**Hand-over after customer visit: deep hand fret saw**

The customer supplies craft rooms in schools and model-making clubs. They want a hand fret saw for curved cuts in thin plywood, plastics and soft sheet metal. Pupils lay the work on a notched board, hold the handle below it and cut on the pull. They expect to take 30,000 a year.

What they need:

- **Reach:** at least 280 mm clear behind the blade, so that a cut can reach the middle of a large panel.
- **Blades:** the plain-ended fret blades they already stock, 130 mm long, usually 0.8 mm wide and 0.3 mm thick. At least 90 mm must stay free between the two held ends.
- **Enclosed cuts:** the blade is threaded through a drilled hole and refitted at the bench, many times a lesson, without tools. The handle must stay firm while the blade is out.
- **Tension:** at least 30 N in the blade. Pupils overdo things, so tensioning it twice as far as intended must not bend the saw for good.
- **Loads:** a pull of up to 60 N along the blade without the blade slipping, and 20 N sideways at the middle of the handle. Anything turned by hand must stand 1.5 N m.
- **Handle:** for teenagers and adults, 25 to 35 mm at its thickest, with at least 90 mm to hold.
- **Storage:** it hangs in existing bays 380 mm high and 290 mm long, with or without a blade fitted.
- **Mass:** no more than 450 g, since the saw is held at one end for long spells.
- **Surroundings:** indoors, but handled with damp hands and put away without wiping.

They named no product standard. Processes and suppliers are ours to choose.

# The design

**What a deep reach does to a light saw**

The blade is weak and the frame is long. The toothed blade has 0.8 − 0.25 = 0.55 mm of width left at the tooth roots. At 0.3 mm thick that is 0.165 mm² of steel. It only works when pulled taut, and the pull acts on arms about 320 mm long.

On the cutting stroke the front length of blade keeps the frame's tension, while the rear length carries that tension plus the 60 N pull. On the return, the blade stays taut only while the drag is below the tension. The 30 N target therefore governs the frame, and the sum of tension and pull governs the rear clamp.

**Let the frame be the spring**

One choice is a stiff frame with a tensioning screw. Any frame this deep and under 450 g bends noticeably, though. With the bar chosen below, 30 N needs 12 mm of movement, which is 15 turns of an M5 screw at every enclosed cut. The other choice is to squeeze the frame by hand, clamp the blade and let go. That takes one movement and no extra pieces, so I use it.

The frame is flat bar, 9 mm deep in the plane of the U and 6 mm thick. Its second moment is 6 × 9³/12 = 364 mm⁴. Adding up the bending of arms, corners and back gives about 2.5 N/mm at the blade. Each arm is bent 1.4° open, so the ends stand 15.7 mm wider without a blade. Closing them gives about 39 N.

Round bar is easier to bend. Sized for only 30 N at the same squeeze, it needs a diameter of 8.7 mm and weighs nearly 30 g more than the flat bar, for less tension.

The stress in the back is 39 × 321/81 = 155 MPa, or 310 MPa at twice the squeeze. Bright-drawn C45 yields above about 450 MPa, so the frame needs no hardening and cannot warp in a quench.

The centre line of the back is 318 mm above the bolts. That leaves 316 mm clear behind the blade and 40 mm spare in the storage bay.

**Gripping a blade with plain ends**

There are no pins to hook, so friction must hold. Each end of the bar is pressed to a jaw 12 mm wide and 4 mm thick, with an M5 bolt, a steel plate and a wing nut. The bolts stand 118 mm apart, which leaves 106 mm of blade between the jaws. The back of the blade lies against both bolts, so they set its line.

A round washer would turn with the nut and drag the blade sideways. The plate instead has a tongue that passes through a 5 mm hole in the jaw. It works as a lever: its heel rests 25 mm above the bolt, and the blade lies about 2.9 mm below. The blade then gets 25/27.9, about nine tenths, of the bolt's pull. The jaw has a land 0.3 mm proud of the clamping face for the heel, so the plate closes flat on a blade of that thickness.

At 1 N m the bolt pulls about 1/(0.2 × 0.005) = 1,000 N. With friction of 0.15 on two faces, the grip is 2 × 0.15 × 896 = 270 N. The rear clamp needs 39 + 60 = 99 N.

A stock M5 carriage bolt has a head of about 13 mm, wider than the jaw, and wants a square hole. I use a headed bolt with a 10 mm head and a knurled neck that bites into a round hole.

**A handle that stays put with the blade out**

The handle lies in line with the blade, so a stroke does not tip the saw. Its axis passes 1.2 mm from the blade's centre.

A flat steel tang, 2 mm thick, joins it to the rear jaw. Held by the clamp bolt alone, it would swing loose whenever the nut came off, so two countersunk rivets fix it to the jaw. The tang is also the fixed face of the rear clamp, and the cutting pull passes from it to the blade without going round the frame. The rear jaw is joggled back by 2 mm, which keeps the blade straight.

The tang's barbed shank is driven into a slot in a beech handle and pinned by a nail. A ferrule keeps the wood from splitting. The frame weighs about 300 g with its centre some 180 mm above the bolts, so a saw held on its side twists the handle joint with about 0.5 N m. The slot's faces and the ferrule's slot both resist this.

**Making 30,000 a year**

- **Frame:** bar bent on edge, with an inside corner radius of 33.5 mm, over three bar widths. The ends are pressed from 6 to 5 to 4 mm with anneals between strokes, and the rear jaw is joggled in a third stroke. All six holes are drilled in one jig, because the tongue hole has only 3.15 mm of metal beside it. Then it is zinc plated.
- **Plates and tang:** progressive dies suit these flat pieces. All three are C45, formed soft and then hardened. They are zinc plated, and the plates are baked afterwards to drive out hydrogen. The tang's hardness isn't in the model yet; if it is made as hard as the plates, it must be baked too.
- **Bolts:** cold headed from 23MnB4, with rolled thread and knurl, hardened and blackened.
- **Ferrule:** deep drawn from DC01 and nickel plated.
- **Handle:** turned and drilled from beech dowel, broached for the tang and lacquered.

Blade, wing nuts (DIN 315 M5), rivets (2.5 × 10) and nail (2.5 × 20) are bought.

**Order of assembly**

The ferrule goes on the handle and its rim is rolled into a groove. The tang is driven in and nailed. The tang's head is riveted to the rear jaw, and both bolts are pressed in from behind. A fixture then squeezes the frame while the blade, the plates, the rear nut and the front nut go on. The front plate also carries a small rounded tab pointing forward.

**Check against the brief**

- **Reach:** met, 316 mm.
- **Blades and free length:** met. The jaws cover 12 mm of the blade in front and 9.5 mm at the rear, with 106 mm free.
- **Enclosed cuts without tools:** met. One turn of a nut lifts the plate by up to 0.8 mm. The rivets hold the handle with the nut off.
- **Tension:** met by calculation, about 39 N. The bent opening of the arms will vary, and 30 N takes 12 mm of its 15.7 mm. Scatter and a short squeeze may together cost only 3.7 mm, so a lower limit for the opening must go on the drawing, and samples need measuring.
- **Twice the squeeze:** met by calculation, 310 MPa. Nothing stops a harder squeeze.
- **60 N pull:** met by calculation. Holding 99 N takes about 0.37 N m on the nut, and the plate then sees about 220 MPa, less than a quarter of its yield. The blade sees 99/0.165 = 600 MPa at the tooth roots, which hardened steel bears. The friction is to be tested with oily blades.
- **20 N sideways:** the tang sees about 207 MPa (20 × 62/6 where its 9 mm shank starts, ignoring the rib), which hardened C45 bears. The wooden joint is to be tested.
- **1.5 N m on the nuts:** the bolt's thread is met, at 1,500/14.2 = 106 MPa; the grip of its knurl in the jaw is to be tested. The plate is met by calculation. As a pure lever it sees about 900 MPa beside its hole, where mild steel would bend until the nut's foot, which covers the blade line, pressed there directly. Both plates are therefore C45 hardened to between 40 and 44 HRC, which yields above 1,000 MPa. Their lasting set is to be tested.
- **Handle:** met, 29.4 mm thick and 101 mm long.
- **Storage:** met. The saw is 340 mm high and 258 mm long with a blade, and about 273 mm long and a few millimetres taller without.
- **Mass:** met. The nominal mass is 370 g; the pieces as drawn add up to about 385 g.
- **Damp hands:** not met yet. The blackened bolts and blade are the least protected. Blacking alone will rust here, so the bolts must get a better coating, such as zinc flake, before release. The customer must be asked whether a rusted blade may count as worn.

Two other weak spots remain. The sideways flow of the bar in the jaw press is an estimate until tools are tried. And a nut can be run right off and lost: the bolts still need a stop at their tips, such as a last thread upset once the nuts are on. They must also be about 2 mm longer, because the rear bolt stands only 1.2 mm out of its tightened nut, and a stop there would leave less than the one turn that frees the blade.

design.py (build123d, millimetres) builds the pieces and their assembly, and ends with product, the parts list, where each made piece names the folder of its shop programs. Its other words: bodies: what moves as one, the first standing still; joins: how the copies of a body hold; joints: a tree, each at 0 in the pose drawn; after: joints that move first; holds_by: the pair that keeps a setting, or hand, or load; order: each copy with the way it comes from, and how far; show: about six seconds of the product at work; stands: false if it is held, hung or bolted down; set: formed after fitting; comes_out: pulls right out; limbs: a latch, tab or flap that bends as part of its piece; yearly: how many are made in a year; spec: the ratings, loads, sizes and flows of such a product.

FILE: design.py
from math import radians, tan

from build123d import *


# Frame: flat bar bent on edge; heights are from the bolts
BAR_W, BAR_EDGE_R = 9, 0.6
BAR_T = 6
SPAN = 118  # bolt to bolt
BACK_H = 318
BEND_R = 38
SPLAY = 1.4  # degrees that each arm stands open with no blade
TIP = 7  # jaw's end below the bolt

# Jaws: the bar's ends, pressed flat and spread, with anneals between the strokes
JAW_W, STEP_W = 12, 10
STEP_FROM, STEP_TO, FLARE_TO = 33.5, 31, 22.5
JAW_FROM, STEP_R, FLARE_R = 36, 2, 10  # where the plain bar ends; blends of the step, and of the spreading sides
JAW_T = 4
ANVIL_H = 18  # below this the face is sunk for the blade and the tang; above it lies the land for the plate's heel
JOGGLE_ANGLE, JOGGLE_R = 25, 7.5  # slope and inside radius of the rear jaw's two bends
SEAT_D, SEAT_H = 5, 25.5  # hole for the plate's tongue
NECK_HOLE, TIP_BREAK = 5.3, 0.3

# Blade: standard plain-ended 130 mm fret blade, 32 teeth an inch
BLADE_L, BLADE_W, TEETH, TOOTH_PITCH = 130, 0.8, 106, 0.8
BLADE_T, TOOTH_DEPTH, TOOTH_TIP = 0.3, 0.25, 0.05
TOOTH_SET = 0.04  # to the left and right in turn, for a kerf of 0.38
BLADE_DROP = 2.5  # its back lies against the bolts' threads
BLADE_OUT = 8.5  # beyond the front bolt

# Clamp bolt: M5 x 0.8, class 10.9, for the wing nut
BOLT_D, PITCH, BOLT_L, BOLT_CHAMFER = 5, 0.8, 16, 0.5
HEAD_D, HEAD_H, HEAD_RIM = 10, 2.5, 0.8
NECK_D, NECK_L, NECK_LEAD = NECK_HOLE + 0.1, 2.8, 0.3  # a straight knurl raises ribs of 5.6 on this neck, which cut into the softer jaw
RUNOUT_D, RUNOUT_L = 4.5, 1.2

# Wing nut: DIN 315 M5
NUT_FOOT_D, NUT_TOP_D, NUT_BOSS_H, NUT_SINK_D = 10, 8, 6.5, 6.4
WING_SPAN, WING_H, WING_T, WING_R, WING_ROOT = 25, 13, 2.5, 3, 2
FRONT_WINGS, REAR_WINGS = 134, 77  # degrees, as tightened

# Clamp plates
PLATE_W, PLATE_H, SHOULDER_R, CORNER_R = 12, 25, 2.5, 1
PLATE_T, PLATE_HOLE = 2, 5.5
TONGUE_W, TONGUE_R = 3, 1.6
TONGUE_H = 23.5  # where the lanced tongue starts to bend
TONGUE_OUT = 2  # behind the jaw, so that it still keys the plate with the nut two turns open
TAB_L, TAB_W, TAB_H, TAB_R, TAB_ROOT_R = 8, 5.5, 18.5, 2.5, 1

# Tang; lengths are from the rear bolt
TANG_HEAD_R, TANG_NECK_W, TANG_CORNER_R = 10, 10, 1
HANDLE_DROP = 2.5  # handle's axis below the bolt
SHANK_W = 2 * (TIP - HANDLE_DROP)
RIB_FROM, RIB_W, RIB_H = 9.5, 3, 1.5  # flat top of the pressed rib
TANG_T, TANG_L, RIB_TO = 2, 53, 22
TANG_HOLE, TANG_TOP = 5.3, 16.8  # for the bolt; the riveted arm under the plate
BARBS, BARB_FROM, BARB_PITCH, BARB_DEPTH, BARB_RAMP = 3, 30, 4.5, 0.7, 3
BARB_STEP = 0.1  # each barb stands prouder than the one that goes in before it
POINT_L, POINT_W = 6, 5

# Rivets that fix the tang to the rear jaw: countersunk 2.5 x 10, with their tails set
RIVETS = [(2.25, 7), (-2.25, 13)]  # from the rear bolt; staggered, three diameters apart, on the flat below the joggle
RIVET_HEAD_D, RIVET_TAIL_D, RIVET_TAIL_H = 4.5, 4, 1.3
RIVET_D = 2.5  # the shank as it goes in; setting swells it to fill the holes
RIVET_HOLE = RIVET_D + 0.2  # room for the plating, and for the spacing of punched holes against drilled ones

# Ferrule
FERRULE_AT = 13  # from the rear bolt
FERRULE_D, FERRULE_L, FERRULE_R, FERRULE_GAP = 18, 11, 1.7, 0.5
FERRULE_T = 0.5
KEY_W, KEY_T, KEY_D = SHANK_W + 0.2, TANG_T + 0.2, 6.6  # slot that keys the tang, opened in the middle for its rib
RIM_L, RIM_IN, RIM_R = 1.4, 0.4, 1  # rim, rolled into the spigot's groove after fitting

# Handle: corners of its outline as (length from the shoulder, diameter before blending, blend radius)
HANDLE_L, HANDLE_D = 101, 30
GRIP = [(0, 21.5, 1.5), (26, 23.5, 200), (61, HANDLE_D, 70), (94, 24, 15), (HANDLE_L, 17.5, 3)]
SPIGOT_D, SPIGOT_L, SPIGOT_CHAMFER = FERRULE_D - 2 * FERRULE_T + 0.1, FERRULE_L - FERRULE_T + FERRULE_GAP, 1
GROOVE_D, GROOVE_W = FERRULE_D - 2 * (FERRULE_T + RIM_IN), 2
BORE_D, BORE_L = 6.5, 44  # clears the tang's rib
SLOT_W, SLOT_T, SLOT_L = SHANK_W - 0.6, TANG_T - 0.1, 40  # tight on the tang's faces; its barbs bite up to 0.3 a side
SHOULDER_AT = FERRULE_AT + FERRULE_L + FERRULE_GAP

# Nail that pins the tang in the handle, driven flush from behind
NAIL_D, NAIL_L, NAIL_HEAD_D = 2.5, 20, 3.6
NAIL_AT, NAIL_TOP = 45, 11.4  # from the rear bolt, and from the handle's axis
NAIL_HOLE, PILOT_D, PILOT_L = 2.6, 2, 19.5  # in the tang, and in the wood

# Levels through the clamps; y = 0 is the middle of the bar
FRONT_FACE = BAR_T / 2 - JAW_T
REAR_FACE = FRONT_FACE + TANG_T  # joggled back by the tang's thickness, so that the blade runs straight
PLATE_Y = FRONT_FACE - BLADE_T
NUT_Y = PLATE_Y - PLATE_T
TONGUE_L = BAR_T / 2 + TONGUE_OUT - PLATE_Y
JAWS = [(-SPAN / 2, FRONT_FACE), (SPAN / 2, REAR_FACE)]
SEATS = [(x, SEAT_H, SEAT_D) for x, _ in JAWS]  # holes, as (x, height, diameter)
FIXINGS = [(x, 0, NECK_HOLE) for x, _ in JAWS] + [(SPAN / 2 + x, z, RIVET_HOLE) for x, z in RIVETS]
BOLT_Z = 17.2  # above the floor

ON_BASE = (Align.CENTER, Align.CENTER, Align.MIN)


def rounded(corners):
    """A face through corners (x, y, radius)."""
    with BuildSketch() as face:
        Polygon(*[c[:2] for c in corners], align=None)
        for x, y, radius in corners:
            if radius:
                fillet(face.vertices().sort_by_distance((x, y, 0))[0], radius)
    return face.sketch


def jaw_sides(face):
    """A jaw's front and back from the bar down to its tip, as corners (y, height, radius)."""
    half, rear, outer_r = BAR_T / 2, face + JAW_T, JOGGLE_R + JAW_T
    slope = tan(radians(JOGGLE_ANGLE))
    land = ANVIL_H + (REAR_FACE - PLATE_Y) / slope
    knee = ANVIL_H + JAW_T * tan(radians(JOGGLE_ANGLE / 2))  # keeps the full thickness through the joggle
    joggle = [(half, knee + (rear - half) / slope, JOGGLE_R), (rear, knee, outer_r)] if rear > half else []
    front = [(-half, STEP_FROM, STEP_R), (PLATE_Y, STEP_TO, STEP_R), (PLATE_Y, land, outer_r), (face, ANVIL_H, JOGGLE_R)]
    return [(-half, JAW_FROM, 0), *front, (face, -TIP, 0)], [(half, JAW_FROM, 0), *joggle, (rear, -TIP, 0)]


def jaw(face):
    front, back = jaw_sides(face)
    flare = [(BAR_W / 2, JAW_FROM, 0), (BAR_W / 2, STEP_FROM, FLARE_R), (STEP_W / 2, STEP_TO, FLARE_R), (JAW_W / 2, FLARE_TO, FLARE_R), (JAW_W / 2, -TIP, 0)]
    with BuildPart() as end:
        with BuildSketch(Plane.YZ):
            add(rounded(front + back[::-1]))
        extrude(amount=JAW_W, both=True)
        with BuildSketch(Plane.XZ):
            add(rounded(flare[::-1] + [(-x, z, r) for x, z, r in flare]))
        extrude(amount=BAR_T, both=True, mode=Mode.INTERSECT)
        fillet(end.edges().filter_by(Plane.XY, reverse=True), BAR_EDGE_R)
    return end.part


def make_frame():
    with BuildPart() as frame:
        with BuildLine(Plane.XZ):
            FilletPolyline((-SPAN / 2, JAW_FROM), (-SPAN / 2, BACK_H), (SPAN / 2, BACK_H), (SPAN / 2, JAW_FROM), radius=BEND_R)
        with BuildSketch(Plane((-SPAN / 2, 0, JAW_FROM))):
            RectangleRounded(BAR_W, BAR_T, BAR_EDGE_R)
        sweep()
        add([Pos(x, 0) * jaw(face) for x, face in JAWS])
        chamfer(frame.edges().group_by(Axis.Z)[0], TIP_BREAK)
        with BuildSketch(Plane.XZ):
            for x, z, d in SEATS + FIXINGS:
                with Locations((x, z)):
                    Circle(d / 2)
        extrude(amount=BAR_T, both=True, mode=Mode.SUBTRACT)
    return frame.part


def plate_side(tab=False):
    """Corners of a plate's front edge, from the shoulder down."""
    x, top, low = -PLATE_W / 2, TAB_H + TAB_W / 2, TAB_H - TAB_W / 2
    ear = [(x, top, TAB_ROOT_R), (x - TAB_L, top, TAB_R), (x - TAB_L, low, TAB_R), (x, low, TAB_ROOT_R)]
    return [(x, PLATE_H, SHOULDER_R), *(ear if tab else []), (x, -TIP, CORNER_R)]


def clamp_plate(tab):
    with BuildPart() as plate:
        with BuildSketch():
            add(rounded(plate_side(tab) + [(-x, y, r) for x, y, r in plate_side()[::-1]]))
            Circle(PLATE_HOLE / 2, mode=Mode.SUBTRACT)
            with Locations((0, TONGUE_H)):
                Rectangle(TONGUE_W, PLATE_H, align=(Align.CENTER, Align.MIN), mode=Mode.SUBTRACT)
        extrude(amount=PLATE_T)
        with BuildSketch(Plane.XZ.offset(-TONGUE_H)):  # tongue, bent down through the jaw
            Rectangle(TONGUE_W, PLATE_T, align=(Align.CENTER, Align.MIN))
        revolve(axis=Axis((0, TONGUE_H, -TONGUE_R), (-1, 0, 0)), revolution_arc=90)
        extrude(plate.faces().sort_by(Axis.Z)[0], TONGUE_L - TONGUE_R)
    return plate.part


def make_front_plate():
    return clamp_plate(tab=True)


def make_rear_plate():
    return clamp_plate(tab=False)


def tang_outline():
    """The blank, about the bolt: a quarter-round head with an arm for the rivets, a neck whose shoulder stops on the ferrule, and a barbed, pointed shank."""
    half, point = SHANK_W / 2, TANG_L - POINT_L
    edge = [(FERRULE_AT, half)]
    for k in range(BARBS):
        x, crest = BARB_FROM + k * BARB_PITCH, half - k * BARB_STEP
        edge += [(x - BARB_RAMP, edge[-1][1]), (x, crest - BARB_DEPTH), (x, crest)]
    edge += [(point, crest), (TANG_L, POINT_W / 2)]
    with BuildSketch() as blank:
        Circle(TANG_HEAD_R)
        with Locations((-PLATE_W / 2, -TIP)):
            Rectangle(TANG_L, TANG_L, align=Align.MIN, mode=Mode.INTERSECT)
            Rectangle(PLATE_W / 2 + FERRULE_AT, TANG_NECK_W, align=Align.MIN)
            Rectangle(PLATE_W, TIP + TANG_TOP, align=Align.MIN)
        fillet(blank.vertices().filter_by_position(Axis.X, -PLATE_W, TANG_HEAD_R), TANG_CORNER_R)
        with Locations((0, -HANDLE_DROP)):
            Polygon(*[(x, -w) for x, w in edge], *edge[::-1], align=None)
    return blank.sketch


def make_tang():
    with BuildPart() as tang:
        extrude(tang_outline(), TANG_T)
        for level, mode in ((TANG_T, Mode.ADD), (0, Mode.SUBTRACT)):  # rib, and the hollow behind it
            with BuildSketch(Plane.XY.offset(level)):
                with Locations(((RIB_FROM + RIB_TO) / 2, -HANDLE_DROP)):
                    SlotOverall(RIB_TO - RIB_FROM + 2 * RIB_H, RIB_W + 2 * RIB_H)
            extrude(amount=RIB_H, taper=45, mode=mode)
        fillet(tang.faces().sort_by(Axis.Z)[-1].edges(), TANG_T / 2)
        with BuildSketch():
            Circle(TANG_HOLE / 2)
            with Locations((NAIL_AT, -HANDLE_DROP)):
                Circle(NAIL_HOLE / 2)
        extrude(amount=TANG_T, mode=Mode.SUBTRACT)
        with Locations([(x, z, TANG_T) for x, z in RIVETS]):
            CounterSinkHole(RIVET_HOLE / 2, RIVET_HEAD_D / 2, counter_sink_angle=90)
    return tang.part


def make_rivet():
    r, head, tail, grip = RIVET_D / 2, RIVET_HEAD_D / 2, RIVET_TAIL_D / 2, TANG_T + JAW_T
    with BuildPart() as rivet:
        with BuildSketch(Plane.XZ):
            add(rounded([(0, 0, 0), (0, -grip - RIVET_TAIL_H, 0), (tail, -grip - RIVET_TAIL_H, RIVET_TAIL_H / 2), (tail, -grip, 0), (r, -grip, 0),
                         (r, r - head, 0), (head, 0, 0)]))
        revolve(axis=Axis.Z)
    return rivet.part


def make_bolt():
    with BuildPart() as bolt:
        with BuildSketch(Plane.XZ):
            with BuildLine():
                Polyline((0, HEAD_H), (0, -BOLT_L), (BOLT_D / 2 - BOLT_CHAMFER, -BOLT_L), (BOLT_D / 2, BOLT_CHAMFER - BOLT_L), (BOLT_D / 2, -NECK_L - RUNOUT_L),
                         (RUNOUT_D / 2, -NECK_L - RUNOUT_L), (RUNOUT_D / 2, -NECK_L), (NECK_D / 2 - NECK_LEAD, -NECK_L), (NECK_D / 2, NECK_LEAD - NECK_L),
                         (NECK_D / 2, 0), (HEAD_D / 2, 0), (HEAD_D / 2, HEAD_RIM))
                TangentArc((0, HEAD_H), (HEAD_D / 2, HEAD_RIM), tangent=(1, 0))
            make_face()
        revolve(axis=Axis.Z)
    return bolt.part


def make_wing_nut():
    with BuildPart() as nut:
        with BuildSketch(Plane.XZ):
            add(rounded([(0, WING_ROOT, 0), (NUT_TOP_D / 2, WING_ROOT, 0), (WING_SPAN / 2, WING_H - WING_ROOT - WING_R, WING_R), (WING_SPAN / 2, WING_H, WING_R),
                         (WING_SPAN / 2 - 2 * WING_R, WING_H, WING_R), (NUT_TOP_D / 2, NUT_BOSS_H, 0), (0, NUT_BOSS_H, 0)]))
            mirror(about=Plane.YZ)
        extrude(amount=WING_T / 2, both=True)
        Cone(NUT_FOOT_D / 2, NUT_TOP_D / 2, NUT_BOSS_H, align=ON_BASE)
        with Locations((0, 0, NUT_BOSS_H)):
            CounterSinkHole(BOLT_D / 2, NUT_SINK_D / 2, counter_sink_angle=90)
    return nut.part


def make_blade():
    root = BLADE_W - TOOTH_DEPTH
    with BuildPart() as tooth:  # its steep face looks toward the handle, and its tip leans out of the blade's plane
        with BuildSketch(Plane.XZ.offset(root)):
            Rectangle(TOOTH_PITCH, BLADE_T)
        with BuildSketch(Plane.XZ.offset(BLADE_W)):
            with Locations(((TOOTH_PITCH - TOOTH_TIP) / 2, TOOTH_SET)):
                Rectangle(TOOTH_TIP, BLADE_T)
        loft()
    left, right = tooth.part, mirror(tooth.part, Plane.XY)
    with BuildPart() as blade:
        with BuildSketch():
            Rectangle(BLADE_L, BLADE_W, align=(Align.CENTER, Align.MAX))
            with Locations((0, -root)):
                Rectangle(TEETH * TOOTH_PITCH, TOOTH_DEPTH, align=(Align.CENTER, Align.MAX), mode=Mode.SUBTRACT)
        extrude(amount=BLADE_T / 2, both=True)
        with GridLocations(2 * TOOTH_PITCH, 0, TEETH // 2, 1):
            add([Pos(-TOOTH_PITCH / 2, 0) * left, Pos(TOOTH_PITCH / 2, 0) * right])
    return blade.part


def keyhole():
    with BuildSketch() as opening:
        Rectangle(KEY_W, KEY_T)
        Circle(KEY_D / 2)
    return opening.sketch


def make_ferrule(rolled=True):
    outer, inner = FERRULE_D / 2, FERRULE_D / 2 - FERRULE_T
    rim, blend = (RIM_IN, RIM_R) if rolled else (0, 0)
    with BuildPart() as ferrule:
        with BuildSketch(Plane.XZ):
            add(rounded([(0, 0, 0), (outer, 0, FERRULE_R), (outer, FERRULE_L - RIM_L, blend), (outer - rim, FERRULE_L, 0),
                         (inner - rim, FERRULE_L, 0), (inner, FERRULE_L - RIM_L, blend), (inner, FERRULE_T, FERRULE_R - FERRULE_T), (0, FERRULE_T, 0)]))
        revolve(axis=Axis.Z)
        extrude(keyhole(), FERRULE_T, mode=Mode.SUBTRACT)
    return ferrule.part


def handle_section():
    """Half section: x along the axis from the shoulder, y the radius."""
    spigot = SPIGOT_D / 2
    return rounded([(-SPIGOT_L, 0, 0), (HANDLE_L, 0, 0), *[(x, d / 2, r) for x, d, r in GRIP[::-1]], (0, spigot, 0),
                    (SPIGOT_CHAMFER - SPIGOT_L, spigot, 0), (-SPIGOT_L, spigot - SPIGOT_CHAMFER, 0)])


def make_handle():
    with BuildPart() as handle:
        revolve(handle_section(), Axis.X)
        with Locations(Plane.YZ.offset(-SPIGOT_L)):
            Cylinder(BORE_D / 2, BORE_L, align=ON_BASE, mode=Mode.SUBTRACT)
            Box(SLOT_T, SLOT_W, SLOT_L, align=ON_BASE, mode=Mode.SUBTRACT)
        with BuildSketch(Plane.YZ):  # groove for the ferrule's rim
            Circle(FERRULE_D / 2)
            Circle(GROOVE_D / 2, mode=Mode.SUBTRACT)
        extrude(amount=-GROOVE_W, mode=Mode.SUBTRACT)
        with BuildSketch(Plane.XZ.offset(-NAIL_TOP)):  # pilot for the nail, from behind
            with Locations((NAIL_AT - SHOULDER_AT, 0)):
                Circle(PILOT_D / 2)
        extrude(amount=PILOT_L, both=True, mode=Mode.SUBTRACT)
    return handle.part


def make_nail():
    r = NAIL_D / 2
    with BuildPart() as nail:
        with BuildSketch(Plane.XZ):
            Polygon((0, 0), (0, -NAIL_L), (r, NAIL_D - NAIL_L), (r, -r), (NAIL_HEAD_D / 2, 0), align=None)
        revolve(axis=Axis.Z)
    return nail.part


if __name__ == "__main__":
    front, rear = (Pos(x, 0, BOLT_Z) for x, _ in JAWS)
    facing = Rot(90, 0, 0)
    handle_axis = rear * Pos(FERRULE_AT, REAR_FACE - TANG_T / 2, -HANDLE_DROP)
    bolt, nut, rivet = make_bolt(), make_wing_nut(), make_rivet()
    assembly = Compound(children=[
        Pos(0, 0, BOLT_Z) * make_frame(),  # Frame-1
        *[Pos(x, face + JAW_T, BOLT_Z) * Rot(-90, 0, 0) * bolt for x, face in JAWS],  # Bolt
        rear * Pos(0, REAR_FACE, 0) * facing * make_tang(),  # Tang-1
        *[rear * Pos(x, FRONT_FACE, z) * facing * rivet for x, z in RIVETS],  # Rivet
        handle_axis * Rot(0, 90, 0) * make_ferrule(),  # Ferrule-1
        handle_axis * Pos(SHOULDER_AT - FERRULE_AT, 0, 0) * make_handle(),  # Handle-1
        handle_axis * Pos(NAIL_AT - FERRULE_AT, NAIL_TOP, 0) * Rot(-90, 0, 0) * make_nail(),  # Nail-1
        front * Pos(BLADE_L / 2 - BLADE_OUT, FRONT_FACE - BLADE_T / 2, -BLADE_DROP) * facing * make_blade(),  # Blade-1
        front * Pos(0, PLATE_Y, 0) * facing * make_front_plate(),  # Front plate-1
        rear * Pos(0, PLATE_Y, 0) * facing * make_rear_plate(),  # Rear plate-1
        front * Pos(0, NUT_Y, 0) * facing * Rot(0, 0, FRONT_WINGS) * nut,  # Wing nut-1
        rear * Pos(0, NUT_Y, 0) * facing * Rot(0, 0, REAR_WINGS) * nut,  # Wing nut-2
    ])

NUT_OPEN = 360  # degrees to free the blade
PLATE_LIFT = PITCH * NUT_OPEN / 360
SPREAD = 2 * SPLAY  # about 16 mm at the jaws, which pulls the blade with about 39 N
FRONT_OFF, REAR_OFF = (BOLT_L - JAW_T - face + PLATE_Y for _, face in JAWS)  # from the plate to the bolt's tip
ENDS = [("front", -SPAN / 2, "Front plate-1", "Wing nut-1", "front arm", FRONT_OFF),
        ("rear", SPAN / 2, "Rear plate-1", "Wing nut-2", "frame", REAR_OFF)]
OPEN = {"front nut": NUT_OPEN, "rear nut": NUT_OPEN, "front plate": PLATE_LIFT, "rear plate": PLATE_LIFT}

product = {
    "name": "Fret saw",
    "yearly": 30000,
    "pieces": {
        "Frame": {"folder": "frame", "material": "steel C45", "finish": "zinc steel"},  # bright bar, used as drawn; only its ends are annealed
        # The plates are hardened to 40 to 44 HRC, and baked after plating
        "Front plate": {"folder": "front_plate", "material": "steel C45", "finish": "zinc steel"},
        "Rear plate": {"folder": "rear_plate", "material": "steel C45", "finish": "zinc steel"},
        "Tang": {"folder": "tang", "material": "steel C45", "finish": "zinc steel"},
        "Bolt": {"folder": "bolt", "material": "bolt steel 23MnB4", "finish": "blackened steel"},
        "Ferrule": {"folder": "ferrule", "material": "steel DC01", "finish": "nickel", "set": True},
        "Handle": {"folder": "handle", "material": "beech", "finish": "#782008 paint"},  # a tinted lacquer that shows the grain
        "Blade": {"bought": "fret saw blade 130 x 0.8 x 0.3, plain ends, 32 TPI, set teeth, hardened", "material": "spring steel", "finish": "blackened steel"},
        "Rivet": {"bought": "countersunk steel rivet 2.5 x 10, ISO 1051", "finish": "zinc steel", "set": True},
        "Wing nut": {"bought": "DIN315 M5", "finish": "zinc steel"},
        "Nail": {"bought": "hardened steel nail 2.5 x 20", "finish": "zinc steel"},
    },
    "bodies": {"frame": ["Frame-1"], "blade": ["Blade-1"], "front plate": ["Front plate-1"], "rear plate": ["Rear plate-1"],
               "front nut": ["Wing nut-1"], "rear nut": ["Wing nut-2"]},
    "joins": [
        ["Ferrule-1", "Handle-1", "crimp"],
        ["Tang-1", "Handle-1", "press"],  # driven into its slot, and pinned by the nail
        ["Nail-1", "Handle-1", "press"],
        ["Bolt-1", "Frame-1", "press"], ["Bolt-2", "Frame-1", "press"],
        *[[rivet, piece, "stake"] for rivet in ("Rivet-1", "Rivet-2") for piece in ("Frame-1", "Tang-1")],
    ],
    "joints": [
        *[{"name": f"{end} nut", "type": "screw", "on": arm, "moves": f"{end} nut", "at": [x, NUT_Y, BOLT_Z], "axis": [0, -1, 0],
           "pitch": PITCH, "range": [0, 360 * off / PITCH], "comes_out": True} for end, x, _, _, arm, off in ENDS],
        # A plate has no spring; it rocks on its heel as well as sliding on the bolt, as far as the nut lets it
        *[{"name": f"{end} plate", "type": "slide", "on": arm, "moves": f"{end} plate", "at": [x, PLATE_Y, BOLT_Z], "axis": [0, -1, 0],
           "range": [0, off], "comes_out": True, "after": {f"{end} nut": 360 * off / PITCH}, "holds_by": [nut, plate]} for end, x, plate, nut, arm, off in ENDS],
        # The blade has no guide: the hand lays it in, and both plates pinch it
        {"name": "blade", "type": "slide", "on": "frame", "moves": "blade", "at": [0, FRONT_FACE, BOLT_Z - BLADE_DROP], "axis": [-1, 0, 0],
         "range": [0, BLADE_L], "comes_out": True, "after": OPEN, "holds_by": ["Rear plate-1", "Blade-1"]},
    ],

    # The frame is the blade's spring: it rests at +SPREAD, is drawn squeezed, and a hand may squeeze it as far again.
    # The whole U bends, not one root, and it spreads as soon as one clamp opens
    "limbs": [{"name": "front arm", "of": "Frame-1", "box": [[-SPAN / 2 - BAR_W, -BAR_T, -2 * TIP], [BEND_R - SPAN / 2, BAR_T, BACK_H + BAR_W]],
               "at": [BEND_R - SPAN / 2, 0, BACK_H], "axis": [0, 1, 0], "range": [-SPREAD, SPREAD], "with": ["Bolt-1"], "after": {**OPEN, "blade": BLADE_L}}],
    "order": [
        {"put": ["Frame-1"]},
        {"group": "handle", "steps": [
            {"put": ["Handle-1"]},
            {"put": ["Ferrule-1"], "from": [-1, 0, 0], "travel": 15},
            {"put": ["Tang-1"], "from": [-1, 0, 0], "travel": 50},
            {"put": ["Nail-1"], "from": [0, 1, 0], "travel": 25}]},
        {"put": ["@handle"], "from": [0, -1, 0], "travel": 30},
        {"put": ["Rivet-1", "Rivet-2"], "from": [0, -1, 0], "travel": 15},
        {"put": ["Bolt-1", "Bolt-2"], "from": [0, 1, 0], "travel": 20},
        {"put": ["Blade-1"], "from": [0, 0, -1], "travel": 10},  # a fixture holds the frame squeezed until both nuts are tight
        {"put": ["Front plate-1", "Rear plate-1"], "from": [0, -1, 0], "travel": 20},
        {"put": ["Wing nut-2"], "from": [0, -1, 0], "travel": 15},
        {"put": ["Wing nut-1"], "from": [0, -1, 0], "travel": 15},
    ],
    "show": [
        {"move": {"front nut": NUT_OPEN, "rear nut": NUT_OPEN}, "seconds": 1},
        {"move": {"front plate": PLATE_LIFT, "rear plate": PLATE_LIFT}, "seconds": 0.2},
        {"move": {"front arm": SPREAD}, "seconds": 0.4},
        {"move": {"blade": BLADE_L / 2}, "seconds": 0.7},
        {"move": {"blade": 0}, "seconds": 0.7},
        {"move": {"rear plate": 0}, "seconds": 0.2},
        {"move": {"rear nut": 0}, "seconds": 0.9},
        {"move": {"front arm": 0}, "seconds": 0.9},
        {"move": {"front plate": 0}, "seconds": 0.2},
        {"move": {"front nut": 0}, "seconds": 0.9},
    ],
    "spec": {"size": [260, None, 338], "grams": 370,
             "loads": [{"on": "Handle-1", "newtons": 60, "way": [1, 0, 0], "at": [SPAN / 2 + SHOULDER_AT + HANDLE_L / 2, 0, BOLT_Z - HANDLE_DROP]},
                       {"joint": "front nut", "newton_metres": 1.5}, {"joint": "rear nut", "newton_metres": 1.5}]},
    "stands": False,
}
